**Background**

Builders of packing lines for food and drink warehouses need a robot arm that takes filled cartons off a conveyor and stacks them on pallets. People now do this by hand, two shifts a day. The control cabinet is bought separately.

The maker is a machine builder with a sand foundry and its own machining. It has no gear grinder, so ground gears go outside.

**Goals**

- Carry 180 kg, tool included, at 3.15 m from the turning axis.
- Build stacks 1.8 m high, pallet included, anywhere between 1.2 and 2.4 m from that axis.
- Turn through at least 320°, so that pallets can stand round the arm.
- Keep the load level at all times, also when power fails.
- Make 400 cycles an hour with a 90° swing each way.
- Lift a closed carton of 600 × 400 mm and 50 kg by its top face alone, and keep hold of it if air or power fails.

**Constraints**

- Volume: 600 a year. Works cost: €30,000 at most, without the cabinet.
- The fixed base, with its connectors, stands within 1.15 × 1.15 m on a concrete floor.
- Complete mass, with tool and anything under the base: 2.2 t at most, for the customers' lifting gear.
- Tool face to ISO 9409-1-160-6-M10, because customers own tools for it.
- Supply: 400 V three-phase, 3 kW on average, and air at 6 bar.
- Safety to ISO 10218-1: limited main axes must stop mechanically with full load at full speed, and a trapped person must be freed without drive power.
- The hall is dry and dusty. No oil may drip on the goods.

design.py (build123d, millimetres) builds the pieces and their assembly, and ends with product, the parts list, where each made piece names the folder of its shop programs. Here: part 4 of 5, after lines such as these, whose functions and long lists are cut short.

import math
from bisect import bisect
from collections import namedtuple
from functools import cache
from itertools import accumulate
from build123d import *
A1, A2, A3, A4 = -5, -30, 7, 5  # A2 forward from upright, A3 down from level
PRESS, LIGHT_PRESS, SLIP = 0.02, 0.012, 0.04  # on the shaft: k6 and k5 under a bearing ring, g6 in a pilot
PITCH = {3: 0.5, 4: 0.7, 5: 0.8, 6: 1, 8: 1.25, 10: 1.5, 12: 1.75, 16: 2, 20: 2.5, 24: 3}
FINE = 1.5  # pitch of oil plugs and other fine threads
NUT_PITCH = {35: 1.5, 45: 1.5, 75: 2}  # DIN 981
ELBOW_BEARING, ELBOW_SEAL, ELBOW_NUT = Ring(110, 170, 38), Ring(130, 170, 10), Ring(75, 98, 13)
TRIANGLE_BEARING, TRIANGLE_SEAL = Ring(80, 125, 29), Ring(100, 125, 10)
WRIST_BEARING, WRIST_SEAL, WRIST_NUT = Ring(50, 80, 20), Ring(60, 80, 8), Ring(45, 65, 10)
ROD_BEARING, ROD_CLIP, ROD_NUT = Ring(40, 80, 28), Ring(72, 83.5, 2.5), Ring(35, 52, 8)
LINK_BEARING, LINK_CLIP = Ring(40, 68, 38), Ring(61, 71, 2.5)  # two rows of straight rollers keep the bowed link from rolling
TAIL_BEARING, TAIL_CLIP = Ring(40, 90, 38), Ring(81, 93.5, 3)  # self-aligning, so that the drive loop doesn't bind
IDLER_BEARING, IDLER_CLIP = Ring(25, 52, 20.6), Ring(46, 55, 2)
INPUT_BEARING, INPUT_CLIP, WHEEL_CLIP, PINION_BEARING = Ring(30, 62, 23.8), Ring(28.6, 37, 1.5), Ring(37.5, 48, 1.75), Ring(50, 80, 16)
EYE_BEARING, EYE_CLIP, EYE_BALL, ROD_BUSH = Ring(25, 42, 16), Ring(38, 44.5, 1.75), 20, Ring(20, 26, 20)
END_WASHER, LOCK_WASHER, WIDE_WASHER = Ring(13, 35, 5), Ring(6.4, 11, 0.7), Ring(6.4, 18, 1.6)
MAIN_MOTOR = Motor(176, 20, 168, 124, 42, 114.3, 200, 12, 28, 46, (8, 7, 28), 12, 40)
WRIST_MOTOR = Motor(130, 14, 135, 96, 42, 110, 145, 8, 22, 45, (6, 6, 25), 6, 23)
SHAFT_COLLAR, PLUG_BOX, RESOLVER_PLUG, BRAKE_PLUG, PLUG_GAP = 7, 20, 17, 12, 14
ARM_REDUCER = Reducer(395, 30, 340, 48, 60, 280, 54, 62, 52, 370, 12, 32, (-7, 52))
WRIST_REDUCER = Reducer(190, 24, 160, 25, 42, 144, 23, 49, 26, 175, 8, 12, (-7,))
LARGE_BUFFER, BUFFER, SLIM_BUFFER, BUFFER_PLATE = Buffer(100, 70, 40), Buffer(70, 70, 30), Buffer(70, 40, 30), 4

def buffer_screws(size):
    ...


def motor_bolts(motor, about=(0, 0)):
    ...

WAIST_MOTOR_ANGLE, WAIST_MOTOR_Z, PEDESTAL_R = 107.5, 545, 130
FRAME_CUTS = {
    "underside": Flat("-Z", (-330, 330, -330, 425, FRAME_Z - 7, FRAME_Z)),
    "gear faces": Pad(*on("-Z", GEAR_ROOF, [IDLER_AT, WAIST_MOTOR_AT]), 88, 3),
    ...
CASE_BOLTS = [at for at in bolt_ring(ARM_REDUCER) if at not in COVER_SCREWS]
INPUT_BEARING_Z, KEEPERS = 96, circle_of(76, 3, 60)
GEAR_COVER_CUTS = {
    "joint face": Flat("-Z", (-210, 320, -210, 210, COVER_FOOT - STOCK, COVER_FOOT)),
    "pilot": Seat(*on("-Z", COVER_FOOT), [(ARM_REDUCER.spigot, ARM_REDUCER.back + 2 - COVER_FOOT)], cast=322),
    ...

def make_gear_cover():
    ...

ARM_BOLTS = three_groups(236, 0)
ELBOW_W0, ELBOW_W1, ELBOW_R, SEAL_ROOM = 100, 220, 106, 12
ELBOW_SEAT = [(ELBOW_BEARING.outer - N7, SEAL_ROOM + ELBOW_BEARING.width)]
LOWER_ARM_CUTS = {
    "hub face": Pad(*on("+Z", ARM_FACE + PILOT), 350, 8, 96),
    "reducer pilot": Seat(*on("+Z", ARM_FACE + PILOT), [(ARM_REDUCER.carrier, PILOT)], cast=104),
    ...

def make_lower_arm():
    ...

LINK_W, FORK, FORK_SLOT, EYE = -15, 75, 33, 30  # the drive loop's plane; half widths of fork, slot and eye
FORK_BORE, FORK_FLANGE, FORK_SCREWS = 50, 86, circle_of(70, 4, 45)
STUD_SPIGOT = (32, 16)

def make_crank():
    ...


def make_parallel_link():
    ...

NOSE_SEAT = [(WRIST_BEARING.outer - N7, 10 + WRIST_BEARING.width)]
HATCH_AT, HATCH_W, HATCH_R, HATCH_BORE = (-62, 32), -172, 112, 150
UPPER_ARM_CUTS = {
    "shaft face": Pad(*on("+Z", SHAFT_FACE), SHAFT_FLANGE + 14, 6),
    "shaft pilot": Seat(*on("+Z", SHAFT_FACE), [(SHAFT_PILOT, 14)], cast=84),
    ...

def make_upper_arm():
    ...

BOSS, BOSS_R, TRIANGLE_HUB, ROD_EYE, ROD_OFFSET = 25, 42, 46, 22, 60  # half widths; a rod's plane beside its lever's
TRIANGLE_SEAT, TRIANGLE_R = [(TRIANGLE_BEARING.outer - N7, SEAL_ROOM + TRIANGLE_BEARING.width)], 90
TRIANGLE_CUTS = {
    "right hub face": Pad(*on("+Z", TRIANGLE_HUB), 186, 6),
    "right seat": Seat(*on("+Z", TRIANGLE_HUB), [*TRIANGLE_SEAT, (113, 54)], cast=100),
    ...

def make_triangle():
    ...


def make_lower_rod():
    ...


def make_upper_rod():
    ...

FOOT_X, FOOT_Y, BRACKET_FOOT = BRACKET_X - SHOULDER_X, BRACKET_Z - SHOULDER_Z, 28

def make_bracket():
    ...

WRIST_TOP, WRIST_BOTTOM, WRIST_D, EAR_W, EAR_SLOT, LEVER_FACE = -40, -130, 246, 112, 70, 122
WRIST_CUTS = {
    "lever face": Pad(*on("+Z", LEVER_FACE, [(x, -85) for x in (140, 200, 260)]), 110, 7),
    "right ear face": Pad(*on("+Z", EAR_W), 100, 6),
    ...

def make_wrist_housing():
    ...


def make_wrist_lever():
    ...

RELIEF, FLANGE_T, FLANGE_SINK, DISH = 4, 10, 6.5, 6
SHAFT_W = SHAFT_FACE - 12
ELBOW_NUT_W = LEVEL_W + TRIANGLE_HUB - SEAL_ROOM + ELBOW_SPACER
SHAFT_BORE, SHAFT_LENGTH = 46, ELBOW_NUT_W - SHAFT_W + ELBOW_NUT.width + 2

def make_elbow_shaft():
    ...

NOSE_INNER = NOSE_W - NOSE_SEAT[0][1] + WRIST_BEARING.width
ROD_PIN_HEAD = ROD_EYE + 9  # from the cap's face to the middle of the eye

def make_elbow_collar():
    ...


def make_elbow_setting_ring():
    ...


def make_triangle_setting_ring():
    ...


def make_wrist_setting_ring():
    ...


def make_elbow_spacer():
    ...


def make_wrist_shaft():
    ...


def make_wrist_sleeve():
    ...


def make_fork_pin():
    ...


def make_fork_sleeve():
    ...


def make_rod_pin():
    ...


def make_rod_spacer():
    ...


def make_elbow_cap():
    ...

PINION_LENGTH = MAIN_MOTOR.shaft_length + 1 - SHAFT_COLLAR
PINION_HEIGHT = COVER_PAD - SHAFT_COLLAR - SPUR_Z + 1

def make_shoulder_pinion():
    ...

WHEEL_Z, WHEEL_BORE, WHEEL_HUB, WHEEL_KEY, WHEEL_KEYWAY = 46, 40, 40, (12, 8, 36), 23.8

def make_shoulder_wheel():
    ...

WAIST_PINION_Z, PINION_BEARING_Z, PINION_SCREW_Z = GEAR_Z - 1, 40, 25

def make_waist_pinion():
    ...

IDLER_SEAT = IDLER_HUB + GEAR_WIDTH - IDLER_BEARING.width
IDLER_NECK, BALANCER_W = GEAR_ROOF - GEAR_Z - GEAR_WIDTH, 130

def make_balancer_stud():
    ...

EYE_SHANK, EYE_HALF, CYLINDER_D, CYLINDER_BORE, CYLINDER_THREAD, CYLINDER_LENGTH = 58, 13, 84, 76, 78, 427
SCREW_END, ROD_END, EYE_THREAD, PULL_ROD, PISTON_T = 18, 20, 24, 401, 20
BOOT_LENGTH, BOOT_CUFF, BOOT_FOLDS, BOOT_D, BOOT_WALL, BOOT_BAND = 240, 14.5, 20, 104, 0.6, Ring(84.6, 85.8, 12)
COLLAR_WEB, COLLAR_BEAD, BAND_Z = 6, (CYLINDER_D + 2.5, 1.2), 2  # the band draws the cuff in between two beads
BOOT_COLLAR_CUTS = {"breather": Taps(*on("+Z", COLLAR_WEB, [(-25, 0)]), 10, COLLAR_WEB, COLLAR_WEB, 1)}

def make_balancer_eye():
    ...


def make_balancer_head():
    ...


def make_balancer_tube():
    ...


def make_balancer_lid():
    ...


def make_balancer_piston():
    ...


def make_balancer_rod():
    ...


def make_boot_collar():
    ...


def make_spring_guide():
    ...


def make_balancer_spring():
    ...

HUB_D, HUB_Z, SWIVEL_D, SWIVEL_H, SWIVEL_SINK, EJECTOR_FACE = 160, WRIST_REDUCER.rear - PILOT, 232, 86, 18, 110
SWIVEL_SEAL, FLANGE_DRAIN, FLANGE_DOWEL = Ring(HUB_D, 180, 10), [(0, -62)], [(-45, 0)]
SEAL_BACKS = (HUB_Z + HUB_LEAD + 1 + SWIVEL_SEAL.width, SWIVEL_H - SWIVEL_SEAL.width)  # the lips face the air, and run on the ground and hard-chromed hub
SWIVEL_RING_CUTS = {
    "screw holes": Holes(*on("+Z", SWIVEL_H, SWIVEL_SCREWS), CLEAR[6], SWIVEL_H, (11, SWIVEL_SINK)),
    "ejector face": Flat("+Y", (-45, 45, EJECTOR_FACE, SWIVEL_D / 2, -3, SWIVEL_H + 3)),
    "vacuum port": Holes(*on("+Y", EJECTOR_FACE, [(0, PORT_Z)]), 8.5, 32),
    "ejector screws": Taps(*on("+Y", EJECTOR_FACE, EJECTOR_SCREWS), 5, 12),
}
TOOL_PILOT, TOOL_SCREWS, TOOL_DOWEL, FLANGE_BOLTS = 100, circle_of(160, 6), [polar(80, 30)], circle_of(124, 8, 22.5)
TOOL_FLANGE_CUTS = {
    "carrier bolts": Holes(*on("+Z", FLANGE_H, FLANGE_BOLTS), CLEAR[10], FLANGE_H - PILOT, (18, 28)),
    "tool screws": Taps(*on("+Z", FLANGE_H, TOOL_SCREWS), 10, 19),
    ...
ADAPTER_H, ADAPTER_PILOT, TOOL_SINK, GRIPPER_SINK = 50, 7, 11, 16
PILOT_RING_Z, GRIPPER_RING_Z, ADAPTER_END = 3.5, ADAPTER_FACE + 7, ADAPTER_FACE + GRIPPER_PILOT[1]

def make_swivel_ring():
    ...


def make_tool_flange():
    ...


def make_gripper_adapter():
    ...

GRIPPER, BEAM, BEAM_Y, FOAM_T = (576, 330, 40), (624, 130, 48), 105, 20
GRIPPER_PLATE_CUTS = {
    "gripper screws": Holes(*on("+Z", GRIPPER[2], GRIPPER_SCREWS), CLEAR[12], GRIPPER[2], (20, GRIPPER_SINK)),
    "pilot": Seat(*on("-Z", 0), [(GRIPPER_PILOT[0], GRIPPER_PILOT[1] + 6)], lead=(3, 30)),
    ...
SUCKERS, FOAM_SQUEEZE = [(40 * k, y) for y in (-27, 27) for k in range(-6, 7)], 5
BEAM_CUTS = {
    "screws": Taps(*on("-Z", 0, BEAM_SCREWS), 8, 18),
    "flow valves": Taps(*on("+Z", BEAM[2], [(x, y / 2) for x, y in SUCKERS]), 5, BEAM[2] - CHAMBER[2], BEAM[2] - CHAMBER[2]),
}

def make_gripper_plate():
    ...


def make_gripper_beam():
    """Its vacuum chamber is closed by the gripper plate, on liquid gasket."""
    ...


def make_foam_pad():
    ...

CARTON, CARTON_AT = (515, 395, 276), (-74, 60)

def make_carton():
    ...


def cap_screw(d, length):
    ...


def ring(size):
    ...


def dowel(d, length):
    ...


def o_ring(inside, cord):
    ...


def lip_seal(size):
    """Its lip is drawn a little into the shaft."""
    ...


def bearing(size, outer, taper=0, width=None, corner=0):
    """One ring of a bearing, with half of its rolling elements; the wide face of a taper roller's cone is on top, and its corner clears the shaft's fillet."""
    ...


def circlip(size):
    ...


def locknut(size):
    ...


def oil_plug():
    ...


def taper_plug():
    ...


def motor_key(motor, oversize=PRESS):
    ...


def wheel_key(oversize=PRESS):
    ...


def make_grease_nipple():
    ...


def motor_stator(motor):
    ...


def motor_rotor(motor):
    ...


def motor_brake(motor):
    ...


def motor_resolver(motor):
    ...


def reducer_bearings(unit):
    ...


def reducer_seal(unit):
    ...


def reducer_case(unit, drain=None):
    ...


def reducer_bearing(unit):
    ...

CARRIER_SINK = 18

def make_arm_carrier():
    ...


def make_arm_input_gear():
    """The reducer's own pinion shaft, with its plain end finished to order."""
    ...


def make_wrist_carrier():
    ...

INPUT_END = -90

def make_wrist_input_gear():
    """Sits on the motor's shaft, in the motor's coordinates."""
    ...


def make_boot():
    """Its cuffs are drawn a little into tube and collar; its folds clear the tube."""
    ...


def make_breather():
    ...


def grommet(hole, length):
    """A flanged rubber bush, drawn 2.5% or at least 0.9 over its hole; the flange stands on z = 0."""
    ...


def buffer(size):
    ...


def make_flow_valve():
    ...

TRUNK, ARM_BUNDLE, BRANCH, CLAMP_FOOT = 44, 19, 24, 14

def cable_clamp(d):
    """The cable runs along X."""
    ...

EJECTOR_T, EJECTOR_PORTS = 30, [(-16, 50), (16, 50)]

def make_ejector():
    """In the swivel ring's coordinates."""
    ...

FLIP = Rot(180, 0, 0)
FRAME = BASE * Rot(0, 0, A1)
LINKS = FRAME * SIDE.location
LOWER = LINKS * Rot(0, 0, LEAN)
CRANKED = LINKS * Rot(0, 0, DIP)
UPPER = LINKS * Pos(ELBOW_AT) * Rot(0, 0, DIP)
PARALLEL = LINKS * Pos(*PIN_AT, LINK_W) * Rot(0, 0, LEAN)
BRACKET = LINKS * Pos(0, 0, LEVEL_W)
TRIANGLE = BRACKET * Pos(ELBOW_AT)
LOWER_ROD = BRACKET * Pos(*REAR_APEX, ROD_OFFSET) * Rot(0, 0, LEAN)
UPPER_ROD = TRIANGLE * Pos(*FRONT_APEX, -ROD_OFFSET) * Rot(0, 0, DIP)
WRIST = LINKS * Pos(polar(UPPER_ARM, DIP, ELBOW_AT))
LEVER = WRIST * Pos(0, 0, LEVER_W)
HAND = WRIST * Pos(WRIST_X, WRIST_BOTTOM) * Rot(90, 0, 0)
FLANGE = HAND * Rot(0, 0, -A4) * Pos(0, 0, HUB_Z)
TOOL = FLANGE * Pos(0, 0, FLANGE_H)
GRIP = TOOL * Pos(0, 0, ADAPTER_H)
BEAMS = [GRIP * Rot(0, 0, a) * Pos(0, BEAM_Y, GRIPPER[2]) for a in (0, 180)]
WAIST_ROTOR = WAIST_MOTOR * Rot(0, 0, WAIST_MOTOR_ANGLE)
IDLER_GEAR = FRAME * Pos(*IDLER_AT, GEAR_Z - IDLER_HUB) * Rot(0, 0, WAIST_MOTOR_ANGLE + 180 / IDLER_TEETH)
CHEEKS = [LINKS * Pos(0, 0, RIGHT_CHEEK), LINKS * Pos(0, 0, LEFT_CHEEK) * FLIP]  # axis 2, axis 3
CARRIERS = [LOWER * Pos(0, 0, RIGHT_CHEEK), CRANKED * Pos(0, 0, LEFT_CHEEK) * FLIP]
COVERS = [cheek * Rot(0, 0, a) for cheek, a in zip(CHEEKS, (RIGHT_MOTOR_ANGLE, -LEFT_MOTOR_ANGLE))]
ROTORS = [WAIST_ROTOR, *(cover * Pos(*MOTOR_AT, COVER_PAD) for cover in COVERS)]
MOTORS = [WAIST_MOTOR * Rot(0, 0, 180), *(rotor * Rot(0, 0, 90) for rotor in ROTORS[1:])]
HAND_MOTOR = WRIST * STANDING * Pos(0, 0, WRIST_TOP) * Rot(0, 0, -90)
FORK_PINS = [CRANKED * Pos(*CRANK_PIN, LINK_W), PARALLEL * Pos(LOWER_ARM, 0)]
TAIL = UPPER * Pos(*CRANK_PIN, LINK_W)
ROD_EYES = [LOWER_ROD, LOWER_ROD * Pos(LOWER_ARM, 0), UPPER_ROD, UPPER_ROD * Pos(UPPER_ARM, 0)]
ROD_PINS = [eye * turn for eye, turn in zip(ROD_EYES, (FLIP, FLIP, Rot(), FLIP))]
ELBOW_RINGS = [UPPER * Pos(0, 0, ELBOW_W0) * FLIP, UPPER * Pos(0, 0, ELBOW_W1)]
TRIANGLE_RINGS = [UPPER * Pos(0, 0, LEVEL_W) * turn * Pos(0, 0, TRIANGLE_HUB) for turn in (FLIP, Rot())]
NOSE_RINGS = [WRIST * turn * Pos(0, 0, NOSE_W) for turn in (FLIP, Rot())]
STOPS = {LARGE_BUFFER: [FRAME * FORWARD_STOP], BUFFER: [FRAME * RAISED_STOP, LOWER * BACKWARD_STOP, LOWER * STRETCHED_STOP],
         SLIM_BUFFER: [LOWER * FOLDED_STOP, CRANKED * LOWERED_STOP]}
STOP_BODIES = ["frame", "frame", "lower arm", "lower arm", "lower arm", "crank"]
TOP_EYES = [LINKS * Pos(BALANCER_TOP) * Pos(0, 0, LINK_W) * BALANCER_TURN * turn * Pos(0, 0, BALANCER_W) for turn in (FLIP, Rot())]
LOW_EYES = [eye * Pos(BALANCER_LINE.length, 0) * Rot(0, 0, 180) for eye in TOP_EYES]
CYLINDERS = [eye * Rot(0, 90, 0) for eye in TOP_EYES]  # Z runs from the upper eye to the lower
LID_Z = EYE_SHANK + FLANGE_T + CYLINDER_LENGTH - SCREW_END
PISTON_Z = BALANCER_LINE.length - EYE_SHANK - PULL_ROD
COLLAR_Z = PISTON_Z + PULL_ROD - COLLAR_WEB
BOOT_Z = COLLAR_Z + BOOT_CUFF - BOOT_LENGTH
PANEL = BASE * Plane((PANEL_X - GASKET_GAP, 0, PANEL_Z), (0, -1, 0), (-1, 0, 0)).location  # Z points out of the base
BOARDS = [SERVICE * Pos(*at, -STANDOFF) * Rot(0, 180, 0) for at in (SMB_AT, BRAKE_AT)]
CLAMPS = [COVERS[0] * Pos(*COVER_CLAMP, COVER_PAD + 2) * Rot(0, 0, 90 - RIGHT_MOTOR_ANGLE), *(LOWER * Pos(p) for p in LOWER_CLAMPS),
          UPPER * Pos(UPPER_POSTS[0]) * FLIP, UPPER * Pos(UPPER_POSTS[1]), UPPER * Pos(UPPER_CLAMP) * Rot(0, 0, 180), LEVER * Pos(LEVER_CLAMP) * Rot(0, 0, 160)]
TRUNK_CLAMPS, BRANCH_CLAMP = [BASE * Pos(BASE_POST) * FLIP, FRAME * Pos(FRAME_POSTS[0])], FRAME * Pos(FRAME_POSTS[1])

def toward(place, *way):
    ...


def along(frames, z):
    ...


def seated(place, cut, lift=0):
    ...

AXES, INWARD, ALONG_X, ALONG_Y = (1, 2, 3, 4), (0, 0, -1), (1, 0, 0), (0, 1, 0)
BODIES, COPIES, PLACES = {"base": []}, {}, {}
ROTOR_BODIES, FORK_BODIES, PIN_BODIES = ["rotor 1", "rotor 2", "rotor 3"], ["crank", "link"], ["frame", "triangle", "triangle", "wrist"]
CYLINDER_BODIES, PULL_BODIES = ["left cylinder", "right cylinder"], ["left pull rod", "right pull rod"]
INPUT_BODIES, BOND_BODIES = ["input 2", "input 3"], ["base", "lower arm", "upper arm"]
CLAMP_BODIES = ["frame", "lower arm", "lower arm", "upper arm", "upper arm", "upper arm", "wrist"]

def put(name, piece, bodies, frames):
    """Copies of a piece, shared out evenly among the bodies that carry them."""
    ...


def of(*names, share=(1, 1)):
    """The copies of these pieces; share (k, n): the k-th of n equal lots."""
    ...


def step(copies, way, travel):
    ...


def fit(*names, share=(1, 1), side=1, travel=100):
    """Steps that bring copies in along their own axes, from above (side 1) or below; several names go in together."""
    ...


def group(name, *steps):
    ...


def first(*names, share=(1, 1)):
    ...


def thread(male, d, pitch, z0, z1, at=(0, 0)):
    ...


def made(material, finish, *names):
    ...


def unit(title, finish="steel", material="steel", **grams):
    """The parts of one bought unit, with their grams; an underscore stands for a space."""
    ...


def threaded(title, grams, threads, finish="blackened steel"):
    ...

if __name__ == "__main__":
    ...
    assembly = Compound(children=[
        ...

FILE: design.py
        *put("Idler circlip", circlip(IDLER_CLIP), "idler", along([IDLER_GEAR], IDLER_SEAT - IDLER_CLIP.width)),  # Idler circlip
        *put("Idler washer", ring(END_WASHER), "frame", along([IDLER_GEAR], IDLER_SEAT - END_WASHER.width)),  # Idler washer
        *put("Idler screw", cap_screw(12, 65), "frame", [IDLER_GEAR * Pos(0, 0, IDLER_SEAT - END_WASHER.width) * FLIP]),  # Idler screw
        *put("Main motor stator", motor_stator(MAIN_MOTOR), "frame", MOTORS),  # Main motor stator
        *put("Main motor rotor", motor_rotor(MAIN_MOTOR), ROTOR_BODIES, ROTORS),  # Main motor rotor
        *put("Main motor brake", motor_brake(MAIN_MOTOR), "frame", along(MOTORS, MAIN_MOTOR.length - 42)),  # Main motor brake
        *put("Main motor resolver", motor_resolver(MAIN_MOTOR), "frame", along(MOTORS, MAIN_MOTOR.length)),  # Main motor resolver
        *put("Main motor ring", o_ring(111, 2), "frame", along(MOTORS, -3.4)),  # Main motor ring
        *put("Main motor key", motor_key(MAIN_MOTOR), ROTOR_BODIES, ROTORS),  # Main motor key

        *put("Main motor screw", cap_screw(12, 40), "frame", [motor * Pos(*at, MAIN_MOTOR.flange) for motor in MOTORS for at in motor_bolts(MAIN_MOTOR)]),  # Main motor screw
        *put("Waist pinion", make_waist_pinion(), "rotor 1", along([WAIST_ROTOR], WAIST_PINION_Z - WAIST_MOTOR_Z)),  # Waist pinion
        *put("Pinion bearing inner", bearing(PINION_BEARING, False), "rotor 1", along([WAIST_ROTOR], WAIST_PINION_Z + PINION_BEARING_Z - WAIST_MOTOR_Z)),  # Pinion bearing inner
        *put("Pinion bearing outer", bearing(PINION_BEARING, True), "frame", along([WAIST_ROTOR], WAIST_PINION_Z + PINION_BEARING_Z - WAIST_MOTOR_Z)),  # Pinion bearing outer
        *put("Waist pinion screw", cap_screw(12, 160), "rotor 1", [WAIST_ROTOR * Pos(0, 0, WAIST_PINION_Z + PINION_SCREW_Z - WAIST_MOTOR_Z) * FLIP]),  # Waist pinion screw
        *put("Shoulder pinion", make_shoulder_pinion(), ROTOR_BODIES[1:], along(ROTORS[1:], -SHAFT_COLLAR - PINION_HEIGHT)),  # Shoulder pinion
        *put("Pinion washer", ring(END_WASHER), ROTOR_BODIES[1:], along([r * FLIP for r in ROTORS[1:]], SHAFT_COLLAR + PINION_LENGTH)),  # Pinion washer
        *put("Pinion screw", cap_screw(12, 25), ROTOR_BODIES[1:], along([r * FLIP for r in ROTORS[1:]], SHAFT_COLLAR + PINION_LENGTH + END_WASHER.width)),  # Pinion screw
        *put("Arm reducer case", reducer_case(ARM_REDUCER), "frame", COVERS),  # Arm reducer case
        *put("Arm reducer bearing", reducer_bearing(ARM_REDUCER), "frame", [cheek * Pos(0, 0, z) for cheek in CHEEKS for z in reducer_bearings(ARM_REDUCER)]),  # Arm reducer bearing
        *put("Arm reducer seal", lip_seal(reducer_seal(ARM_REDUCER)), "frame", along(CHEEKS, 1 - ARM_REDUCER.front)),  # Arm reducer seal
        *put("Arm reducer ring", o_ring(335, 3), "frame", along(CHEEKS, ARM_REDUCER.rings[0])),  # Arm reducer ring
        *put("Arm reducer carrier", make_arm_carrier(), ["lower arm", "crank"], CARRIERS),  # Arm reducer carrier
        *put("Arm input gear", make_arm_input_gear(), INPUT_BODIES, COVERS),  # Arm input gear
        *put("Wheel key", wheel_key(), INPUT_BODIES, COVERS),  # Wheel key
        *put("Shoulder wheel", make_shoulder_wheel(), INPUT_BODIES, along(COVERS, WHEEL_Z)),  # Shoulder wheel
        *put("Wheel circlip", circlip(WHEEL_CLIP), INPUT_BODIES, along(COVERS, WHEEL_Z + WHEEL_HUB)),  # Wheel circlip
        *put("Input bearing inner", bearing(INPUT_BEARING, False), INPUT_BODIES, along(COVERS, INPUT_BEARING_Z)),  # Input bearing inner
        *put("Input bearing outer", bearing(INPUT_BEARING, True), "frame", along(COVERS, INPUT_BEARING_Z)),  # Input bearing outer
        *put("Input circlip", circlip(INPUT_CLIP), INPUT_BODIES, along(COVERS, INPUT_BEARING_Z + INPUT_BEARING.width)),  # Input circlip
        *put("Keeper washer", ring(WIDE_WASHER), "frame", [p for cover in COVERS for p in seated(cover, GEAR_COVER_CUTS["keeper screws"])]),  # Keeper washer
        *put("Keeper screw", cap_screw(6, 16), "frame", [p for cover in COVERS for p in seated(cover, GEAR_COVER_CUTS["keeper screws"], WIDE_WASHER.width)]),  # Keeper screw
        *put("Arm case bolt", cap_screw(12, 55), "frame", [cover * Pos(*at, ARM_REDUCER.flange) for cover in COVERS for at in CASE_BOLTS]),  # Arm case bolt
        *put("Arm carrier bolt", cap_screw(16, 120), ["lower arm", "crank"], [carrier * Pos(*at, ARM_REDUCER.rear - CARRIER_SINK) for carrier in CARRIERS for at in ARM_BOLTS]),  # Arm carrier bolt
        *put("Gear cover", make_gear_cover(), "frame", COVERS),  # Gear cover
        *put("Cover ring", o_ring(335, 3), "frame", along(CHEEKS, ARM_REDUCER.rings[1])),  # Cover ring
        *put("Cover screw", cap_screw(12, 70), "frame", [p for cover in COVERS for p in seated(cover, GEAR_COVER_CUTS["cover screws"])]),  # Cover screw
        *put("Cover plug", oil_plug(), "frame", [p for cover in COVERS for p in seated(cover, GEAR_COVER_CUTS["oil plugs"])]),  # Cover plug
        *put("Frame plug", taper_plug(), "frame", seated(FRAME, FRAME_CUTS["oil plugs"], -5)),  # Frame plug
        *put("Large buffer", buffer(LARGE_BUFFER), STOP_BODIES[:1], STOPS[LARGE_BUFFER]),  # Large buffer
        *put("Buffer", buffer(BUFFER), STOP_BODIES[1:4], STOPS[BUFFER]),  # Buffer
        *put("Slim buffer", buffer(SLIM_BUFFER), STOP_BODIES[4:], STOPS[SLIM_BUFFER]),  # Slim buffer
        *put("Buffer screw", cap_screw(6, 16), STOP_BODIES, [stop * Pos(*at, BUFFER_PLATE) for size in STOPS for stop in STOPS[size] for at in buffer_screws(size)]),  # Buffer screw
        *put("Lower arm", make_lower_arm(), "lower arm", [LOWER]),  # Lower arm
        *put("Crank", make_crank(), "crank", [CRANKED]),  # Crank
        *put("Upper arm", make_upper_arm(), "upper arm", [UPPER]),  # Upper arm
        *put("Elbow cap", make_elbow_cap(), "upper arm", [UPPER * Pos(*HATCH_AT, HATCH_W) * FLIP]),  # Elbow cap
        *put("Cap screw", cap_screw(6, 14), "upper arm", seated(UPPER, UPPER_ARM_CUTS["hatch screws"], FLANGE_T - FLANGE_SINK)),  # Cap screw
        *put("Elbow shaft", make_elbow_shaft(), "upper arm", along([UPPER], SHAFT_W)),  # Elbow shaft
        *put("Elbow grommet", grommet(SHAFT_BORE, 15), "upper arm", [UPPER * Pos(0, 0, SHAFT_W) * FLIP, UPPER * Pos(0, 0, SHAFT_W + SHAFT_LENGTH)]),  # Elbow grommet
        *put("Shaft bolt", cap_screw(12, 30), "upper arm", seated(UPPER, UPPER_ARM_CUTS["shaft bolts"], 9)),  # Shaft bolt
        *put("Elbow bearing cup", bearing(ELBOW_BEARING, True, 9), "lower arm", along(ELBOW_RINGS, -ELBOW_SEAT[0][1])),  # Elbow bearing cup
        *put("Elbow bearing cone", bearing(ELBOW_BEARING, False, 9, corner=2.5), "upper arm", along(ELBOW_RINGS, -ELBOW_SEAT[0][1])),  # Elbow bearing cone
        *put("Elbow setting ring", make_elbow_setting_ring(), "upper arm", along([ELBOW_RINGS[0] * FLIP], ELBOW_SEAT[0][1])),  # Elbow setting ring
        *put("Elbow seal", lip_seal(ELBOW_SEAL), "lower arm", along([r * FLIP for r in ELBOW_RINGS], 1)),  # Elbow seal
        *put("Elbow collar", make_elbow_collar(), "upper arm", along(ELBOW_RINGS[1:], -SEAL_ROOM)),  # Elbow collar
        *put("Triangle bearing cup", bearing(TRIANGLE_BEARING, True, 7), "triangle", along(TRIANGLE_RINGS, -TRIANGLE_SEAT[0][1])),  # Triangle bearing cup
        *put("Triangle bearing cone", bearing(TRIANGLE_BEARING, False, 7), "upper arm", along(TRIANGLE_RINGS, -TRIANGLE_SEAT[0][1])),  # Triangle bearing cone
        *put("Triangle setting ring", make_triangle_setting_ring(), "upper arm", along([TRIANGLE_RINGS[0] * FLIP], TRIANGLE_SEAT[0][1])),  # Triangle setting ring
        *put("Triangle seal", lip_seal(TRIANGLE_SEAL), "triangle", along([r * FLIP for r in TRIANGLE_RINGS], 1)),  # Triangle seal
        *put("Elbow spacer", make_elbow_spacer(), "upper arm", along(TRIANGLE_RINGS[1:], -SEAL_ROOM)),  # Elbow spacer
        *put("Grease nipple", make_grease_nipple(), ["lower arm", "triangle", "upper arm"], [seated(link, cuts["nipple"])[0] for link, cuts in ((LOWER, LOWER_ARM_CUTS), (TRIANGLE, TRIANGLE_CUTS), (UPPER, UPPER_ARM_CUTS))]),  # Grease nipple
        *put("Elbow locknut", locknut(ELBOW_NUT), "upper arm", along([UPPER], ELBOW_NUT_W)),  # Elbow locknut
        *put("Triangle", make_triangle(), "triangle", [TRIANGLE]),  # Triangle
        *put("Parallel link", make_parallel_link(), "link", [PARALLEL]),  # Parallel link
        *put("Link bearing outer", bearing(LINK_BEARING, True), "link", along([PARALLEL], -LINK_BEARING.width / 2)),  # Link bearing outer
        *put("Link bearing inner", bearing(LINK_BEARING, False), "crank", along([PARALLEL], -LINK_BEARING.width / 2)),  # Link bearing inner
        *put("Link circlip", circlip(LINK_CLIP), "link", along([PARALLEL], LINK_BEARING.width / 2)),  # Link circlip
        *put("Tail bearing outer", bearing(TAIL_BEARING, True), "upper arm", along([TAIL], -TAIL_BEARING.width / 2)),  # Tail bearing outer
        *put("Tail bearing inner", bearing(TAIL_BEARING, False), "link", along([TAIL], -TAIL_BEARING.width / 2)),  # Tail bearing inner
        *put("Tail circlip", circlip(TAIL_CLIP), "upper arm", along([TAIL], TAIL_BEARING.width / 2)),  # Tail circlip
        *put("Fork pin", make_fork_pin(), FORK_BODIES, along(FORK_PINS, -FORK - FLANGE_T)),  # Fork pin
        *put("Fork sleeve", make_fork_sleeve(), FORK_BODIES, along(FORK_PINS, LINK_BEARING.width / 2)),  # Fork sleeve
        *put("Fork locknut", locknut(ROD_NUT), FORK_BODIES, along(FORK_PINS, FORK + 2)),  # Fork locknut
        *put("Fork screw", cap_screw(6, 16), FORK_BODIES, [pin * Pos(*at, FLANGE_SINK - FORK - FLANGE_T) * FLIP for pin in FORK_PINS for at in FORK_SCREWS]),  # Fork screw
        *put("Bracket", make_bracket(), "frame", [BRACKET]),  # Bracket
        *put("Bracket dowel", dowel(10, 28), "frame", seated(FRAME, FRAME_CUTS["bracket dowels"], -15)),  # Bracket dowel
        *put("Bracket bolt", cap_screw(16, 55), "frame", seated(FRAME, FRAME_CUTS["bracket bolts"], BRACKET_FOOT)),  # Bracket bolt
        *put("Lower rod", make_lower_rod(), "lower rod", [LOWER_ROD]),  # Lower rod
        *put("Upper rod", make_upper_rod(), "upper rod", [UPPER_ROD]),  # Upper rod
        *put("Rod bearing outer", bearing(ROD_BEARING, True), ["lower rod", "upper rod"], along(ROD_EYES, -ROD_BEARING.width / 2)),  # Rod bearing outer
        *put("Rod bearing inner", bearing(ROD_BEARING, False), PIN_BODIES, along(ROD_EYES, -ROD_BEARING.width / 2)),  # Rod bearing inner
        *put("Rod circlip", circlip(ROD_CLIP), ["lower rod", "upper rod"], along(ROD_EYES, ROD_BEARING.width / 2)),  # Rod circlip
        *put("Rod pin", make_rod_pin(), PIN_BODIES, along(ROD_PINS, -ROD_PIN_HEAD)),  # Rod pin
        *put("Rod spacer", make_rod_spacer(), PIN_BODIES, along(ROD_PINS, ROD_BEARING.width / 2)),  # Rod spacer
        *put("Rod locknut", locknut(ROD_NUT), PIN_BODIES, along(ROD_PINS, ROD_OFFSET + BOSS)),  # Rod locknut
        *put("Balancer stud", make_balancer_stud(), ["link", "crank"], along(TOP_EYES + LOW_EYES, FORK + 1 - STUD_SPIGOT[1] - BALANCER_W)),  # Balancer stud
        *put("Balancer eye", make_balancer_eye(), CYLINDER_BODIES + PULL_BODIES, TOP_EYES + LOW_EYES),  # Balancer eye
        *put("Eye bearing outer", bearing(EYE_BEARING, True), CYLINDER_BODIES + PULL_BODIES, along(TOP_EYES + LOW_EYES, -EYE_BEARING.width / 2)),  # Eye bearing outer
        *put("Eye bearing inner", bearing(EYE_BEARING, False, 0, EYE_BALL), ["link", "crank"], along(TOP_EYES + LOW_EYES, -EYE_BEARING.width / 2)),  # Eye bearing inner
        *put("Eye circlip", circlip(EYE_CLIP), CYLINDER_BODIES + PULL_BODIES, along(TOP_EYES + LOW_EYES, EYE_BEARING.width / 2)),  # Eye circlip
        *put("Stud washer", ring(END_WASHER), ["link", "crank"], along(TOP_EYES + LOW_EYES, EYE_BALL / 2)),  # Stud washer
        *put("Stud screw", cap_screw(12, 100), ["link", "crank"], along(TOP_EYES + LOW_EYES, EYE_BALL / 2 + END_WASHER.width)),  # Stud screw
        *put("Balancer head", make_balancer_head(), CYLINDER_BODIES, along(CYLINDERS, EYE_SHANK - ROD_END)),  # Balancer head
        *put("Balancer tube", make_balancer_tube(), CYLINDER_BODIES, along(CYLINDERS, EYE_SHANK + FLANGE_T)),  # Balancer tube
        *put("Balancer lid", make_balancer_lid(), CYLINDER_BODIES, along(CYLINDERS, LID_Z)),  # Balancer lid
        *put("Rod bush", ring(ROD_BUSH._replace(outer=ROD_BUSH.outer + 2 * PRESS)), CYLINDER_BODIES, along(CYLINDERS, LID_Z + SCREW_END + 8 - ROD_BUSH.width)),  # Rod bush
        *put("Balancer spring", make_balancer_spring(), CYLINDER_BODIES, along(CYLINDERS, PISTON_Z)),  # Balancer spring
        *put("Spring guide", make_spring_guide(), CYLINDER_BODIES, along([cylinder * FLIP for cylinder in CYLINDERS], -LID_Z)),  # Spring guide
        *put("Balancer piston", make_balancer_piston(), PULL_BODIES, along(CYLINDERS, PISTON_Z - PISTON_T)),  # Balancer piston
        *put("Balancer rod", make_balancer_rod(), PULL_BODIES, along(CYLINDERS, PISTON_Z - ROD_END)),  # Balancer rod
        *put("Boot", make_boot(), CYLINDER_BODIES, along(CYLINDERS, BOOT_Z)),  # Boot
        *put("Boot collar", make_boot_collar(), PULL_BODIES, along(CYLINDERS, COLLAR_Z)),  # Boot collar
        *put("Breather", make_breather(), PULL_BODIES, [p for collar in along(CYLINDERS, COLLAR_Z) for p in seated(collar, BOOT_COLLAR_CUTS["breather"])]),  # Breather
        *put("Boot band", ring(BOOT_BAND), CYLINDER_BODIES + PULL_BODIES, along(CYLINDERS, BOOT_Z + BOOT_CUFF - BAND_Z - BOOT_BAND.width) + along(CYLINDERS, COLLAR_Z + BAND_Z)),  # Boot band
        *put("Wrist housing", make_wrist_housing(), "wrist", [WRIST]),  # Wrist housing
        *put("Wrist bearing cup", bearing(WRIST_BEARING, True, 5), "upper arm", along(NOSE_RINGS, -NOSE_SEAT[0][1])),  # Wrist bearing cup
        *put("Wrist bearing cone", bearing(WRIST_BEARING, False, 5), "wrist", along(NOSE_RINGS, -NOSE_SEAT[0][1])),  # Wrist bearing cone
        *put("Wrist setting ring", make_wrist_setting_ring(), "wrist", along([NOSE_RINGS[0] * FLIP], NOSE_SEAT[0][1])),  # Wrist setting ring
        *put("Wrist seal", lip_seal(WRIST_SEAL), "upper arm", along([r * FLIP for r in NOSE_RINGS], 1)),  # Wrist seal
        *put("Wrist shaft", make_wrist_shaft(), "wrist", along([WRIST], -EAR_W - FLANGE_T)),  # Wrist shaft
        *put("Wrist sleeve", make_wrist_sleeve(), "wrist", along([WRIST], NOSE_INNER)),  # Wrist sleeve
        *put("Wrist locknut", locknut(WRIST_NUT), "wrist", along([WRIST], EAR_W + 2)),  # Wrist locknut
        *put("Wrist shaft screw", cap_screw(6, 16), "wrist", seated(WRIST, WRIST_CUTS["shaft screws"], FLANGE_T - FLANGE_SINK)),  # Wrist shaft screw
        *put("Wrist lever", make_wrist_lever(), "wrist", [LEVER]),  # Wrist lever
        *put("Lever dowel", dowel(10, 28), "wrist", seated(WRIST, WRIST_CUTS["lever dowels"], -15)),  # Lever dowel
        *put("Lever bolt", cap_screw(12, 50), "wrist", seated(WRIST, WRIST_CUTS["lever bolts"], 32)),  # Lever bolt
        *put("Wrist plug", oil_plug(), "wrist", seated(WRIST, WRIST_CUTS["oil plug"])),  # Wrist plug
        *put("Wrist motor stator", motor_stator(WRIST_MOTOR), "wrist", [HAND_MOTOR]),  # Wrist motor stator
        *put("Wrist motor rotor", motor_rotor(WRIST_MOTOR), "rotor 4", [HAND_MOTOR]),  # Wrist motor rotor
        *put("Wrist motor brake", motor_brake(WRIST_MOTOR), "wrist", along([HAND_MOTOR], WRIST_MOTOR.length - 42)),  # Wrist motor brake
        *put("Wrist motor resolver", motor_resolver(WRIST_MOTOR), "wrist", along([HAND_MOTOR], WRIST_MOTOR.length)),  # Wrist motor resolver
        *put("Wrist motor ring", o_ring(106.5, 2), "wrist", along([HAND_MOTOR], -3.4)),  # Wrist motor ring
        *put("Wrist motor key", motor_key(WRIST_MOTOR), "rotor 4", [HAND_MOTOR]),  # Wrist motor key
        *put("Wrist motor screw", cap_screw(8, 30), "wrist", seated(WRIST, WRIST_CUTS["motor screws"], WRIST_MOTOR.flange)),  # Wrist motor screw
        *put("Wrist input gear", make_wrist_input_gear(), "rotor 4", [HAND_MOTOR]),  # Wrist input gear
        *put("Input screw", cap_screw(6, 60), "rotor 4", along([HAND_MOTOR * FLIP], -INPUT_END)),  # Input screw
        *put("Wrist reducer case", reducer_case(WRIST_REDUCER), "wrist", [HAND]),  # Wrist reducer case
        *put("Wrist reducer bearing", reducer_bearing(WRIST_REDUCER), "wrist", [HAND * Pos(0, 0, z) for z in reducer_bearings(WRIST_REDUCER)]),  # Wrist reducer bearing
        *put("Wrist reducer seal", lip_seal(reducer_seal(WRIST_REDUCER)), "wrist", along([HAND * FLIP], 1 - WRIST_REDUCER.back)),  # Wrist reducer seal
        *put("Wrist reducer ring", o_ring(155, 3), "wrist", along([HAND], WRIST_REDUCER.rings[0])),  # Wrist reducer ring
        *put("Wrist reducer carrier", make_wrist_carrier(), "flange", along([FLANGE], -HUB_Z)),  # Wrist reducer carrier
        *put("Wrist case bolt", cap_screw(8, 40), "wrist", seated(WRIST, WRIST_CUTS["reducer bolts"], WRIST_REDUCER.flange)),  # Wrist case bolt
        *put("Swivel ring", make_swivel_ring(), "wrist", [HAND]),  # Swivel ring
        *put("Swivel screw", cap_screw(6, 80), "wrist", seated(HAND, SWIVEL_RING_CUTS["screw holes"], -SWIVEL_SINK)),  # Swivel screw
        *put("Ejector", make_ejector(), "wrist", [HAND]),  # Ejector
        *put("Ejector screw", cap_screw(5, 40), "wrist", seated(HAND, SWIVEL_RING_CUTS["ejector screws"], EJECTOR_T)),  # Ejector screw
        *put("Tool flange", make_tool_flange(), "flange", [FLANGE]),  # Tool flange
        *put("Swivel seal", lip_seal(SWIVEL_SEAL), "wrist", [HAND * Pos(0, 0, z) * turn for z, turn in zip(SEAL_BACKS, (FLIP, Rot()))]),  # Swivel seal
        *put("Flange dowel", dowel(10, 28), "flange", seated(FLANGE, TOOL_FLANGE_CUTS["carrier dowel"], -14)),  # Flange dowel
        *put("Flange bolt", cap_screw(10, 60), "flange", seated(FLANGE, TOOL_FLANGE_CUTS["carrier bolts"], -28)),  # Flange bolt
        *put("Tool dowel", dowel(10, 70), "flange", seated(FLANGE, TOOL_FLANGE_CUTS["tool dowel"], -11)),  # Tool dowel
        *put("Gripper adapter", make_gripper_adapter(), "flange", along([TOOL], -ADAPTER_PILOT)),  # Gripper adapter
        *put("Pilot ring", o_ring(96.5, 2), "flange", along([TOOL], PILOT_RING_Z - ADAPTER_PILOT)),  # Pilot ring
        *put("Gripper ring", o_ring(125, 3), "flange", along([TOOL], GRIPPER_RING_Z - ADAPTER_PILOT)),  # Gripper ring
        *put("Tool screw", cap_screw(10, 55), "flange", seated(FLANGE, TOOL_FLANGE_CUTS["tool screws"], ADAPTER_H - TOOL_SINK)),  # Tool screw
        *put("Gripper plate", make_gripper_plate(), "flange", [GRIP]),  # Gripper plate
        *put("Gripper screw", cap_screw(12, 45), "flange", seated(GRIP, GRIPPER_PLATE_CUTS["gripper screws"], -GRIPPER_SINK)),  # Gripper screw
        *put("Gripper beam", make_gripper_beam(), "flange", BEAMS),  # Gripper beam
        *put("Beam screw", cap_screw(8, 45), "flange", seated(GRIP, GRIPPER_PLATE_CUTS["beam screws"], -10)),  # Beam screw
        *put("Flow valve", make_flow_valve(), "flange", [p for beam in BEAMS for p in seated(beam, BEAM_CUTS["flow valves"])]),  # Flow valve
        *put("Foam pad", make_foam_pad(), "flange", along(BEAMS, BEAM[2])),  # Foam pad
        *put("Carton", make_carton(), "flange", [GRIP * Pos(*CARTON_AT, GRIPPER[2] + BEAM[2] + FOAM_T - FOAM_SQUEEZE)]),  # Carton
        *put("Trunk clamp", cable_clamp(TRUNK), ["base", "frame"], TRUNK_CLAMPS),  # Trunk clamp
        *put("Branch clamp", cable_clamp(BRANCH), "frame", [BRANCH_CLAMP]),  # Branch clamp
        *put("Post screw", cap_screw(6, 22), ["base", "frame", "frame"], along([*TRUNK_CLAMPS, BRANCH_CLAMP], CLAMP_FOOT)),  # Post screw
        *put("Cable clamp", cable_clamp(ARM_BUNDLE), CLAMP_BODIES, CLAMPS),  # Cable clamp
        *put("Clamp screw", cap_screw(6, 22), CLAMP_BODIES, along(CLAMPS, CLAMP_FOOT)),  # Clamp screw
    ])

    UP, DOWN, RIGHT, LEFT, REAR = [0, 0, 1], [0, 0, -1], toward(LINKS), toward(LINKS, 0, 0, -1), toward(LINKS, -1, 0, 0)
    WHITE = "#f1f1ee paint"
    SCREWS = {  # class 12.9
        "Plate screw": "M6x16", "Connector screw": "M4x10", "Earth screw": "M6x14", "Standoff screw": "M4x10", "Board screw": "M4x8", "Guard screw": "M4x10",
        "Waist case bolt": "M12x50", "Waist carrier bolt": "M16x180", "Stop screw": "M12x110", "Guide screw": "M6x16", "Crush tube screw": "M6x16", "Pan screw": "M6x25",
        "Tube screw": "M6x16", "Idler screw": "M12x65", "Main motor screw": "M12x40", "Waist pinion screw": "M12x160", "Pinion screw": "M12x25",
        "Arm case bolt": "M12x55", "Arm carrier bolt": "M16x120", "Cover screw": "M12x70", "Cap screw": "M6x14", "Shaft bolt": "M12x30",
        "Fork screw": "M6x16", "Bracket bolt": "M16x55", "Stud screw": "M12x100", "Wrist shaft screw": "M6x16", "Lever bolt": "M12x50",
        "Wrist motor screw": "M8x30", "Input screw": "M6x60", "Wrist case bolt": "M8x40", "Swivel screw": "M6x80", "Ejector screw": "M5x40",
        "Flange bolt": "M10x60", "Tool screw": "M10x55", "Beam screw": "M8x45", "Post screw": "M6x22", "Clamp screw": "M6x22",
        "Buffer screw": "M6x16", "Keeper screw": "M6x16", "Bond screw": "M6x12", "Gripper screw": "M12x45", "Service screw": "M6x22",
    }
    RINGS = {"Tube ring": "85x3", "Main motor ring": "111x2", "Arm reducer ring": "335x3", "Cover ring": "335x3",
             "Wrist motor ring": "106.5x2", "Wrist reducer ring": "155x3", "Waist reducer ring": "435x3", "Pilot ring": "96.5x2", "Gripper ring": "125x3"}
    PIECES = {
        **made("cast iron", WHITE, "Base", "Frame", "Triangle"),
        **made("ductile iron", WHITE, "Lower arm", "Crank", "Upper arm", "Parallel link", "Bracket", "Lower rod", "Upper rod", "Balancer eye"),
        **made("ductile iron", "blackened steel", "Stop slider"),
        **made("aluminium A356", WHITE, "Gear cover", "Wrist housing", "Wrist lever"),
        **made("alloy steel 42CrMo4", WHITE, "Wrist shaft", "Fork pin", "Rod pin"),
        **made("alloy steel 42CrMo4", "zinc steel", "Elbow shaft", "Balancer stud"),
        **made("alloy steel 42CrMo4", "blackened steel", "Idler pin", "Stop pin"),
        **made("case-hardening steel 16MnCr5", "steel", "Waist pinion", "Shoulder pinion", "Shoulder wheel", "Idler"),
        **made("steel C45", "blackened steel", "Elbow spacer", "Wrist sleeve", "Fork sleeve", "Rod spacer", "Tool flange", "Balancer lid"),
        **made("steel C45", WHITE, "Balancer head", "Boot collar"),
        **made("steel C45", "chrome", "Balancer rod"),
        **made("steel C45", "blackened steel", "Elbow collar", "Elbow setting ring", "Triangle setting ring", "Wrist setting ring"),
        **made("acetal (POM)", "white plastic", "Spring guide"),
        **made("structural steel S355", "black paint", "Balancer tube"),
        **made("phosphor bronze", "bronze", "Balancer piston"),
        **made("spring steel", "blackened steel", "Balancer spring"),
        **made("mild steel S235", "#626262 paint", "Floor plate"),
        **made("mild steel S235", WHITE, "Gear pan"),
        **made("mild steel S235", "zinc steel", "Connector plate", "Service cover", "Button guard", "Slider guide", "Crush tube"),
        **made("aluminium 6061-T6", WHITE, "Swivel ring", "Elbow cap"),
        **made("aluminium 6061-T6", "aluminium", "Cable tube", "Gripper adapter", "Gripper plate", "Gripper beam"),
        **made("foam", "black foam", "Foam pad"),
        **made("rubber NBR", "black rubber", "Plate gasket", "Service gasket"),
        **made("FR4", "green", "Measurement board", "Brake board"),
        **unit("AC servo motor 400 V, 38 N m at 29 A, 114 N m peak, 5000 rpm, 79 V per 1000 rpm, 180 flange, short shaft, with 24 V 55 N m brake on its own socket, resolver and thermistor", "black paint",
               Main_motor_stator=15500, Main_motor_rotor=6000, Main_motor_brake=2300, Main_motor_resolver=300),
        **unit("AC servo motor 400 V, 9.5 N m at 7 A, 28 N m peak, 4500 rpm, 82 V per 1000 rpm, 130 flange, with 24 V 12 N m brake on its own socket, resolver and thermistor", "black paint",
               Wrist_motor_stator=6000, Wrist_motor_rotor=2300, Wrist_motor_brake=1100, Wrist_motor_resolver=300),
        **unit("hollow cycloidal reducer, RV-500C class, 37.34:1, 4900 N m, with centre gear and oil drain",
               Waist_reducer_case=46000, Waist_reducer_bearing=1200, Waist_reducer_carrier=98000, Waist_centre_gear=13000),
        **unit("cycloidal reducer, RV-700N class, 105:1, 7000 N m, with input gear",
               Arm_reducer_case=30000, Arm_reducer_bearing=900, Arm_reducer_carrier=54000, Arm_input_gear=1400),
        **unit("cycloidal reducer, RV-80N class, 81:1, 784 N m, with input gear",
               Wrist_reducer_case=2400, Wrist_reducer_bearing=170, Wrist_reducer_carrier=6600, Wrist_input_gear=450),
        **unit("taper roller bearing 32022 X", Elbow_bearing_cup=1050, Elbow_bearing_cone=2000),
        **unit("taper roller bearing 32016 X", Triangle_bearing_cup=450, Triangle_bearing_cone=830),
        **unit("taper roller bearing 32010 X", Wrist_bearing_cup=130, Wrist_bearing_cone=250),
        **unit("sealed spherical roller bearing BS2-2208-2RS", Rod_bearing_outer=330, Rod_bearing_inner=240),
        **unit("sealed spherical roller bearing BS2-2308-2RS", Tail_bearing_outer=650, Tail_bearing_inner=460),
        **unit("sealed double-row cylindrical roller bearing NNF 5008-2LS", Link_bearing_outer=300, Link_bearing_inner=240),
        **unit("double-row ball bearing 3206", Input_bearing_outer=170, Input_bearing_inner=120),
        **unit("ball bearing 6010", Pinion_bearing_outer=150, Pinion_bearing_inner=110),
        **unit("double-row ball bearing 3205", Idler_bearing_outer=110, Idler_bearing_inner=70),
        **unit("maintenance-free spherical plain bearing GE25UK-2RS, PTFE lined", Eye_bearing_outer=60, Eye_bearing_inner=55),
        **unit("shaft seal 390x410x8", "black rubber", "rubber NBR", Waist_reducer_seal=130),
        **unit("shaft seal 280x300x8", "black rubber", "rubber NBR", Arm_reducer_seal=95),
        **unit("shaft seal 144x152x8", "black rubber", "rubber NBR", Wrist_reducer_seal=25),
        **unit("shaft seal 130x170x10", "black rubber", "rubber NBR", Elbow_seal=140),
        **unit("shaft seal 100x125x10", "black rubber", "rubber NBR", Triangle_seal=70),
        **unit("rotary shaft seal 160x180x10 for vacuum, with a dry-running PTFE lip", "black rubber", "rubber FKM", Swivel_seal=90),
        **unit("shaft seal 60x80x8", "black rubber", "rubber NBR", Wrist_seal=30),
        **unit("rubber grommet for a 76 hole", "black rubber", "rubber NBR", Tube_grommet=18),
        **unit("rubber grommet for a 46 hole", "black rubber", "rubber NBR", Elbow_grommet=10),
        **unit("polyurethane bush 42x62x25, 95 Shore A", "black rubber", "TPU", Stop_sleeve=50),
        **{name: {"bought": "stop buffer {} x {} x {}, polyurethane 95 Shore A on a steel plate".format(*size), "finish": "black rubber", "material": "TPU", "grams": grams}
           for name, size, grams in (("Large buffer", LARGE_BUFFER, 510), ("Buffer", BUFFER, 300), ("Slim buffer", SLIM_BUFFER, 170))},
        **unit("cylinder bellows of NBR-coated cloth, cuffs 84, folds 104, 240 to 400 long", "black rubber", "rubber NBR", Boot=110),
        "Boot band": {"bought": "open-ended band clamp 85, strap 12 x 0.6", "finish": "stainless steel", "material": "stainless steel 304", "grams": 22, "flexible": True},
        **unit("bronze bush 20x26x20", "bronze", "phosphor bronze", Rod_bush=36),
        **unit("hardened washer DIN 6340 M12", "zinc steel", Idler_washer=32, Pinion_washer=32, Stud_washer=32),
        **unit("toothed lock washer DIN 6798 A M6", "zinc steel", Earth_washer=0.4, Bond_washer=0.4),
        **unit("wide washer DIN 9021 M6", "zinc steel", Keeper_washer=2.8),
        **unit("key DIN 6885 A 8x7x28", Main_motor_key=12), **unit("key DIN 6885 A 6x6x25", Wrist_motor_key=7), **unit("key DIN 6885 A 12x8x36", Wheel_key=25),
        **{name: {"bought": f"hinged cable clamp {d}, with a steel sleeve for one M6 screw", "finish": "black plastic", "material": "PA6", "grams": d - 4}
           for name, d in (("Trunk clamp", TRUNK), ("Cable clamp", ARM_BUNDLE), ("Branch clamp", BRANCH))},
        **unit("two-stage vacuum ejector 6 bar, 200 l/min, -0.75 bar, with filter, non-return valve, face seal, 24 V 2 W latching suction valve, "
               "24 V 2 W blow-off valve 320 l/min (shut without current) and vacuum switch, M12 plug", "aluminium", "aluminium", Ejector=280),
        **unit("power connector Han-Modular 10 B, 12 poles, 690 V 40 A, on a frame with leading earth contacts and screen clamps", "grey paint", "aluminium", Power_connector=230),

        **unit("panel-sealed push button for boards, 24 V 3 A", "black plastic", "PA6", Brake_button=4),
        **{name: {"bought": f"circlip DIN {size}", "finish": "blackened steel", "material": "spring steel", "grams": grams, "flexible": True}
           for name, size, grams in (("Link circlip", "472 68x2.5", 17), ("Tail circlip", "472 90x3", 32), ("Rod circlip", "472 80x2.5", 22), ("Idler circlip", "472 52x2", 8),
                                     ("Eye circlip", "472 42x1.75", 5), ("Wheel circlip", "471 40x1.75", 6), ("Input circlip", "471 30x1.5", 3))},
        **{name: threaded(f"self-locking bearing nut M{nut.bore}x{NUT_PITCH[nut.bore]}, DIN 981 sizes", grams, [thread(False, nut.bore, NUT_PITCH[nut.bore], 0, nut.width)], "zinc steel")
           for name, nut, grams in (("Elbow locknut", ELBOW_NUT, 290), ("Wrist locknut", WRIST_NUT, 120), ("Fork locknut", ROD_NUT, 65), ("Rod locknut", ROD_NUT, 65))},
        **{name: threaded("oil plug DIN 908 M16x1.5 with captive seal", 24, [thread(True, 16, FINE, 0, -12)], "zinc steel") for name in ("Cover plug", "Wrist plug")},
        **{name: threaded("taper oil plug DIN 906 M16x1.5", 10, [thread(True, 16, FINE, 0, -8)], "zinc steel") for name in ("Frame plug", "Drain plug")},
        "Grease nipple": threaded("grease nipple DIN 71412 A M6", 3, [thread(True, 6, PITCH[6], 0, -5.5)], "zinc steel"),
        "Breather": threaded("sintered bronze breather filter M10x1", 9, [thread(True, 10, 1, 0, -COLLAR_WEB)], "bronze"),
        "Flow valve": threaded("self-closing vacuum flow valve M5 with sieve, shuts at 3 l/min", 2, [thread(True, 5, PITCH[5], 0, -7)], "nickel"),
        "Signal connector": threaded("panel connector M23, 12 poles, 8 A", 60, [thread(True, 25, FINE, 0, -16)], "nickel"),
        "User connector": threaded("panel connector M12, 5 poles, 4 A", 25, [thread(True, 16, FINE, 0, -16)], "nickel"),
        "Air union": threaded("bulkhead push-in union for 8 mm hose, 10 bar", 30, [thread(True, 16, FINE, 0, -16)], "nickel"),
        "Signal nut": threaded("panel nut M25x1.5", 10, [thread(False, 25, FINE, 0, 4)], "nickel"),
        "Panel nut": threaded("panel nut M16x1.5", 6, [thread(False, 16, FINE, 0, 4)], "nickel"),
        **{name: {"bought": f"ISO4762 {size}"} for name, size in SCREWS.items()},
        **{name: {"bought": f"ORING {size}"} for name, size in RINGS.items()},
        "Base bolt": {"bought": "ISO4017 M24x65"}, "Base washer": {"bought": "ISO7089 M24"}, "Earth nut": {"bought": "ISO4032 M6"}, "Standoff": {"bought": "STANDOFF M4x16"},
        "Guide pin": {"bought": "ISO2338 20x40"}, "Waist dowel": {"bought": "ISO2338 16x50"}, "Tool dowel": {"bought": "ISO2338 10x70"},
        "Bracket dowel": {"bought": "ISO2338 10x28"}, "Lever dowel": {"bought": "ISO2338 10x28"}, "Flange dowel": {"bought": "ISO2338 10x28"},
        "Carton": {"bought": "filled carton 515 x 395 x 276", "finish": "#b99d6c paint", "material": "card", "grams": 15000, "prop": True},
    }
    PIECES["Arm reducer case"]["finish"] = WHITE  # its rim shows, and is painted with the robot
    for name, motor in (("Main motor rotor", MAIN_MOTOR), ("Wrist motor rotor", WRIST_MOTOR)):
        PIECES[name]["threads"] = [thread(False, motor.end_screw, PITCH[motor.end_screw], -motor.shaft_length, 26 - motor.shaft_length)]
    PIECES["Wrist reducer carrier"]["threads"] = [thread(False, 10, PITCH[10], WRIST_REDUCER.rear, WRIST_REDUCER.rear - 22, at) for at in FLANGE_BOLTS]

    def main_motor(k):
        lot = (k, 3)
        return [first("Main motor stator", "Main motor rotor", "Main motor brake", "Main motor resolver", share=lot), *fit("Main motor ring", share=lot, side=-1),
                step(of("Main motor key", share=lot), toward(ROTORS[k - 1], 1, 0, 0), 100)]

    def shoulder_drive(k):
        lot, out, inward = (k, 2), toward(CHEEKS[k - 1]), toward(CHEEKS[k - 1], *INWARD)
        return [group(f"reducer {k + 1}", first("Arm reducer case", "Arm reducer bearing", "Arm reducer carrier", share=lot),
                      *fit("Arm reducer seal", share=lot, side=-1), *fit("Arm reducer ring", share=lot, side=-1), *fit("Cover ring", share=lot)),
                step([f"@reducer {k + 1}"], out, 300), *fit("Arm case bolt", share=lot), *fit("Arm carrier bolt", share=lot, travel=200),
                group(f"wheel {k + 1}", first("Arm input gear", share=lot), step(of("Wheel key", share=lot), toward(COVERS[k - 1], *ALONG_X), 40), *fit("Shoulder wheel", share=lot),
                      *fit("Wheel circlip", share=lot), *fit("Input bearing inner", "Input bearing outer", share=lot), *fit("Input circlip", share=lot)),
                group(f"cover {k + 1}", first("Gear cover", share=lot), step([f"@wheel {k + 1}"], inward, 140), *fit("Keeper washer", share=lot), *fit("Keeper screw", share=lot)),
                step([f"@cover {k + 1}"], out, 250), *fit("Cover screw", share=lot, travel=180), *fit("Cover plug", share=lot),
                group(f"motor {k + 1}", *main_motor(k + 1), *fit("Shoulder pinion", share=lot, side=-1), *fit("Pinion washer", share=lot), *fit("Pinion screw", share=lot)),
                step([f"@motor {k + 1}"], out, 200), *fit("Main motor screw", share=(k + 1, 3), travel=250)]

    def near_cone(joint):
        """Both cups, then the cone and seal that meet the shaft's shoulder."""
        return [*fit(f"{joint} bearing cup"), *fit(f"{joint} bearing cone", share=(1, 2)), *fit(f"{joint} seal", share=(1, 2), side=-1)]

    def far_cone(joint):
        return [*fit(f"{joint} setting ring", travel=220), *fit(f"{joint} bearing cone", share=(2, 2), travel=220), *fit(f"{joint} seal", share=(2, 2), side=-1, travel=220)]

    def buffers(*copies):
        """Each with its two screws."""
        every = of("Large buffer", "Buffer", "Slim buffer")
        return [s for copy in copies for s in (step([copy], toward(PLACES[copy]), 60), *fit("Buffer screw", share=(every.index(copy) + 1, len(every)), travel=60))]

    def clipped_bearing(kind, lot=(1, 1)):
        return [*fit(f"{kind} bearing outer", f"{kind} bearing inner", share=lot), *fit(f"{kind} circlip", share=lot)]

    def rod_pin(k):
        return [*fit("Rod pin", share=(k, 4), side=-1, travel=150), *fit("Rod spacer", share=(k, 4))]

    def round_corner(name, travel, ways):
        return [{"put": [copy], "path": [[travel * v for v in toward(PLACES[copy])], [900 * v for v in way]]} for copy, way in zip(of(name), ways)]

    def balancer(k):
        lot, top, low = (k, 2), (k, 4), (k + 2, 4)
        up, down = toward(CYLINDERS[k - 1], 0, 0, -1), toward(CYLINDERS[k - 1])
        # A press holds the spring while the eye is screwed on, and a puller draws the rod the last millimetres onto the studs
        return [group(f"pull rod {k}", first("Balancer rod", share=lot), *fit("Balancer piston", share=lot, side=-1)),
                group(f"balancer {k}", first("Balancer tube", share=lot), *fit("Balancer lid", share=lot), *fit("Rod bush", share=lot),
                      *fit("Spring guide", share=lot, travel=450), *fit("Balancer spring", share=lot, side=-1, travel=450), step([f"@pull rod {k}"], up, 560),
                      *fit("Boot collar", share=lot), *fit("Breather", share=lot), *fit("Boot", share=lot, travel=280),
                      {"put": of("Boot band", share=top) + of("Boot band", share=low), "in_place": "wound"}, step(of("Balancer eye", share=low), down, 60),
                      *fit("Balancer head", share=lot, side=-1), step(of("Balancer eye", share=top), up, 60),
                      *(s for end in (top, low) for s in clipped_bearing("Eye", end))),
                step([f"@balancer {k}"], toward(TOP_EYES[k - 1]), 60)]

    ORDER = [
        first("Floor plate"), *fit("Guide pin"),
        group("cable tube", first("Cable tube"), *fit("Tube ring", share=(1, 2), side=-1), *fit("Tube ring", share=(2, 2)), *fit("Tube grommet")),
        group("frame", first("Frame"), step(["@cable tube"], DOWN, 120), *fit("Tube screw", travel=220), *fit("Stop pin", side=-1), *fit("Stop sleeve", side=-1), *fit("Stop screw", travel=140), *fit("Idler pin"),
              group("idler", first("Idler"), *fit("Idler bearing outer", "Idler bearing inner", side=-1), *fit("Idler circlip", side=-1)),
              step(["@idler"], DOWN, 200), *fit("Idler washer", side=-1), *fit("Idler screw"), *fit("Waist dowel"),
              *fit("Gear pan", side=-1, travel=160), *fit("Pan screw"), *fit("Frame plug"), *buffers("Large buffer-1", "Buffer-1"),
              *fit("Trunk clamp", share=(2, 2), travel=600), *fit("Branch clamp", travel=200)),
        group("waist", first("Base"), *fit("Drain plug", share=(1, 2)),
              group("reducer 1", first("Waist reducer case", "Waist reducer bearing", "Waist reducer carrier", "Waist centre gear"), *fit("Waist reducer seal", side=-1),
                    *fit("Waist reducer ring", share=(1, 2), side=-1), *fit("Waist reducer ring", share=(2, 2), side=-1)),
              step(["@reducer 1"], UP, 150), *fit("Waist case bolt", travel=170), *fit("Crush tube"), *fit("Crush tube screw"), *fit("Stop slider"), *fit("Slider guide"), *fit("Guide screw"),
              step(["@frame"], UP, 220), *fit("Waist carrier bolt", travel=380),
              *fit("Trunk clamp", share=(1, 2), travel=120), *fit("Post screw", travel=600)),
        step(["@waist"], UP, 100), *fit("Base washer"), *fit("Base bolt"),
        group("motor 1", *main_motor(1), group("waist pinion", first("Waist pinion"), *fit("Pinion bearing inner", "Pinion bearing outer", travel=200)),
              step(["@waist pinion"], DOWN, 80), *fit("Waist pinion screw", travel=220)),
        step(["@motor 1"], UP, 260), *fit("Main motor screw", share=(1, 3), travel=250),
        group("crank", first("Crank"), *buffers("Slim buffer-2")), step(["@crank"], toward(LOWER, 1, 0, 0), 500), *shoulder_drive(2),
        group("lower arm", first("Lower arm"), *near_cone("Elbow"), *buffers("Buffer-2", "Buffer-3", "Slim buffer-1")),
        step(["@lower arm"], toward(LOWER, 1, 0, 0), 600), *shoulder_drive(1),
        group("elbow shaft", first("Elbow shaft"), *fit("Elbow grommet")),
        group("upper arm", first("Upper arm"), step(["@elbow shaft"], RIGHT, 100), *fit("Shaft bolt", travel=320), *clipped_bearing("Tail"), *near_cone("Wrist"), *far_cone("Wrist")),
        step(["@upper arm"], LEFT, 300), *far_cone("Elbow"), *fit("Elbow collar", travel=170),
        group("triangle", first("Triangle"), *near_cone("Triangle")),
        step(["@triangle"], RIGHT, 170), *far_cone("Triangle"), *fit("Elbow spacer"), *fit("Elbow locknut"), *fit("Grease nipple", travel=30),
        group("link", first("Parallel link"), *clipped_bearing("Link")),
        step(["@link"], toward(CRANKED, -1, 0.25, 0), 350), *fit("Fork sleeve"), *fit("Fork pin", side=-1, travel=200), *fit("Fork screw"), *fit("Fork locknut"),
        group("wrist", first("Wrist housing"),
              group("reducer 4", first("Wrist reducer case", "Wrist reducer bearing", "Wrist reducer carrier"), *fit("Wrist reducer seal", side=-1), *fit("Wrist reducer ring", side=-1)),
              step(["@reducer 4"], DOWN, 80), *fit("Wrist case bolt"),
              group("swivel", first("Swivel ring"), *fit("Swivel seal")), step(["@swivel"], DOWN, 100), *fit("Swivel screw", travel=120),
              group("flange", first("Tool flange"), *fit("Flange dowel"), *fit("Drain plug", share=(2, 2))),
              step(["@flange"], DOWN, 80), *fit("Flange bolt"),
              group("motor 4", first("Wrist motor stator", "Wrist motor rotor", "Wrist motor brake", "Wrist motor resolver"), *fit("Wrist motor ring", side=-1),
                    step(of("Wrist motor key"), toward(HAND_MOTOR, 1, 0, 0), 100), *fit("Wrist input gear", side=-1), *fit("Input screw")),
              step(["@motor 4"], UP, 220), *fit("Wrist motor screw", travel=200), *fit("Wrist plug"), *fit("Lever dowel"), step(of("Ejector"), RIGHT, 60), *fit("Ejector screw")),
        step(["@wrist"], toward(UPPER, 1, 0, 0), 200), *fit("Wrist sleeve"), *fit("Wrist shaft", side=-1, travel=280), *fit("Wrist shaft screw"), *fit("Wrist locknut"),
        *fit("Bracket dowel"), step(of("Bracket"), UP, 40), *fit("Bracket bolt"),
        group("lower rod", first("Lower rod"), *clipped_bearing("Rod", (1, 4)), *clipped_bearing("Rod", (2, 4)), *rod_pin(1), *rod_pin(2)),
        step(["@lower rod"], RIGHT, 120),
        group("upper rod", first("Upper rod"), *clipped_bearing("Rod", (3, 4)), *clipped_bearing("Rod", (4, 4)), *fit("Rod spacer", share=(2, 2))),
        *fit("Wrist lever"), *fit("Lever bolt"),
        step(["@upper rod"], UP, 150), *fit("Rod pin", share=(2, 2), side=-1, travel=140), *round_corner("Rod locknut", 25, [REAR, UP, UP, UP]),
        *fit("Balancer stud", travel=60), *balancer(1), *balancer(2), *fit("Stud washer", travel=40), *round_corner("Stud screw", 105, [REAR] * 4),
        *fit("Bond washer", travel=200), *fit("Bond screw", travel=200), *fit("Cable clamp", travel=140), *fit("Clamp screw", travel=140),
        group("connector plate", first("Connector plate"), *fit("Power connector"), *fit("Connector screw"), *fit("User connector"), *fit("Air union"),
              *fit("Panel nut", side=-1), *fit("Earth screw"), *fit("Earth washer"), *fit("Earth nut")),
        *fit("Plate gasket"), step(["@connector plate"], toward(PANEL), 100), *fit("Plate screw"),
        group("service cover", first("Service cover"), *fit("Signal connector"), *fit("Signal nut", side=-1), *fit("Standoff screw"), *fit("Standoff", side=-1),
              group("brake board", first("Brake board"), *fit("Brake button")), step(["@brake board"], toward(BOARDS[1]), 60), *fit("Measurement board"), *fit("Board screw")),
        *fit("Service gasket"), step(["@service cover"], toward(PANEL), 100), *fit("Service screw"),
        *fit("Button guard"), *fit("Guard screw"), *fit("Elbow cap"), *fit("Cap screw"),
        group("adapter", first("Gripper adapter"), *fit("Pilot ring", side=-1), *fit("Gripper ring")),
        *fit("Tool dowel"), step(["@adapter"], DOWN, 100), *fit("Tool screw"),
        group("gripper", first("Gripper plate"), *fit("Gripper beam"), *fit("Beam screw"), *fit("Flow valve"), *fit("Foam pad")),
        step(["@gripper"], DOWN, 60), *fit("Gripper screw", travel=150), *fit("Carton"),
    ]

    def pose(a1, a2, a3, a4, seconds):
        return {"move": {"axis 1": a1 - A1, "axis 2": a2 - A2, "axis 3": a3 - A3, "axis 4": a4 - A4}, "seconds": seconds}

    product = {
        "name": "Four-axis palletizing robot, 180 kg, 3.15 m",
        "yearly": 600,
        "pieces": PIECES,
        "bodies": BODIES,
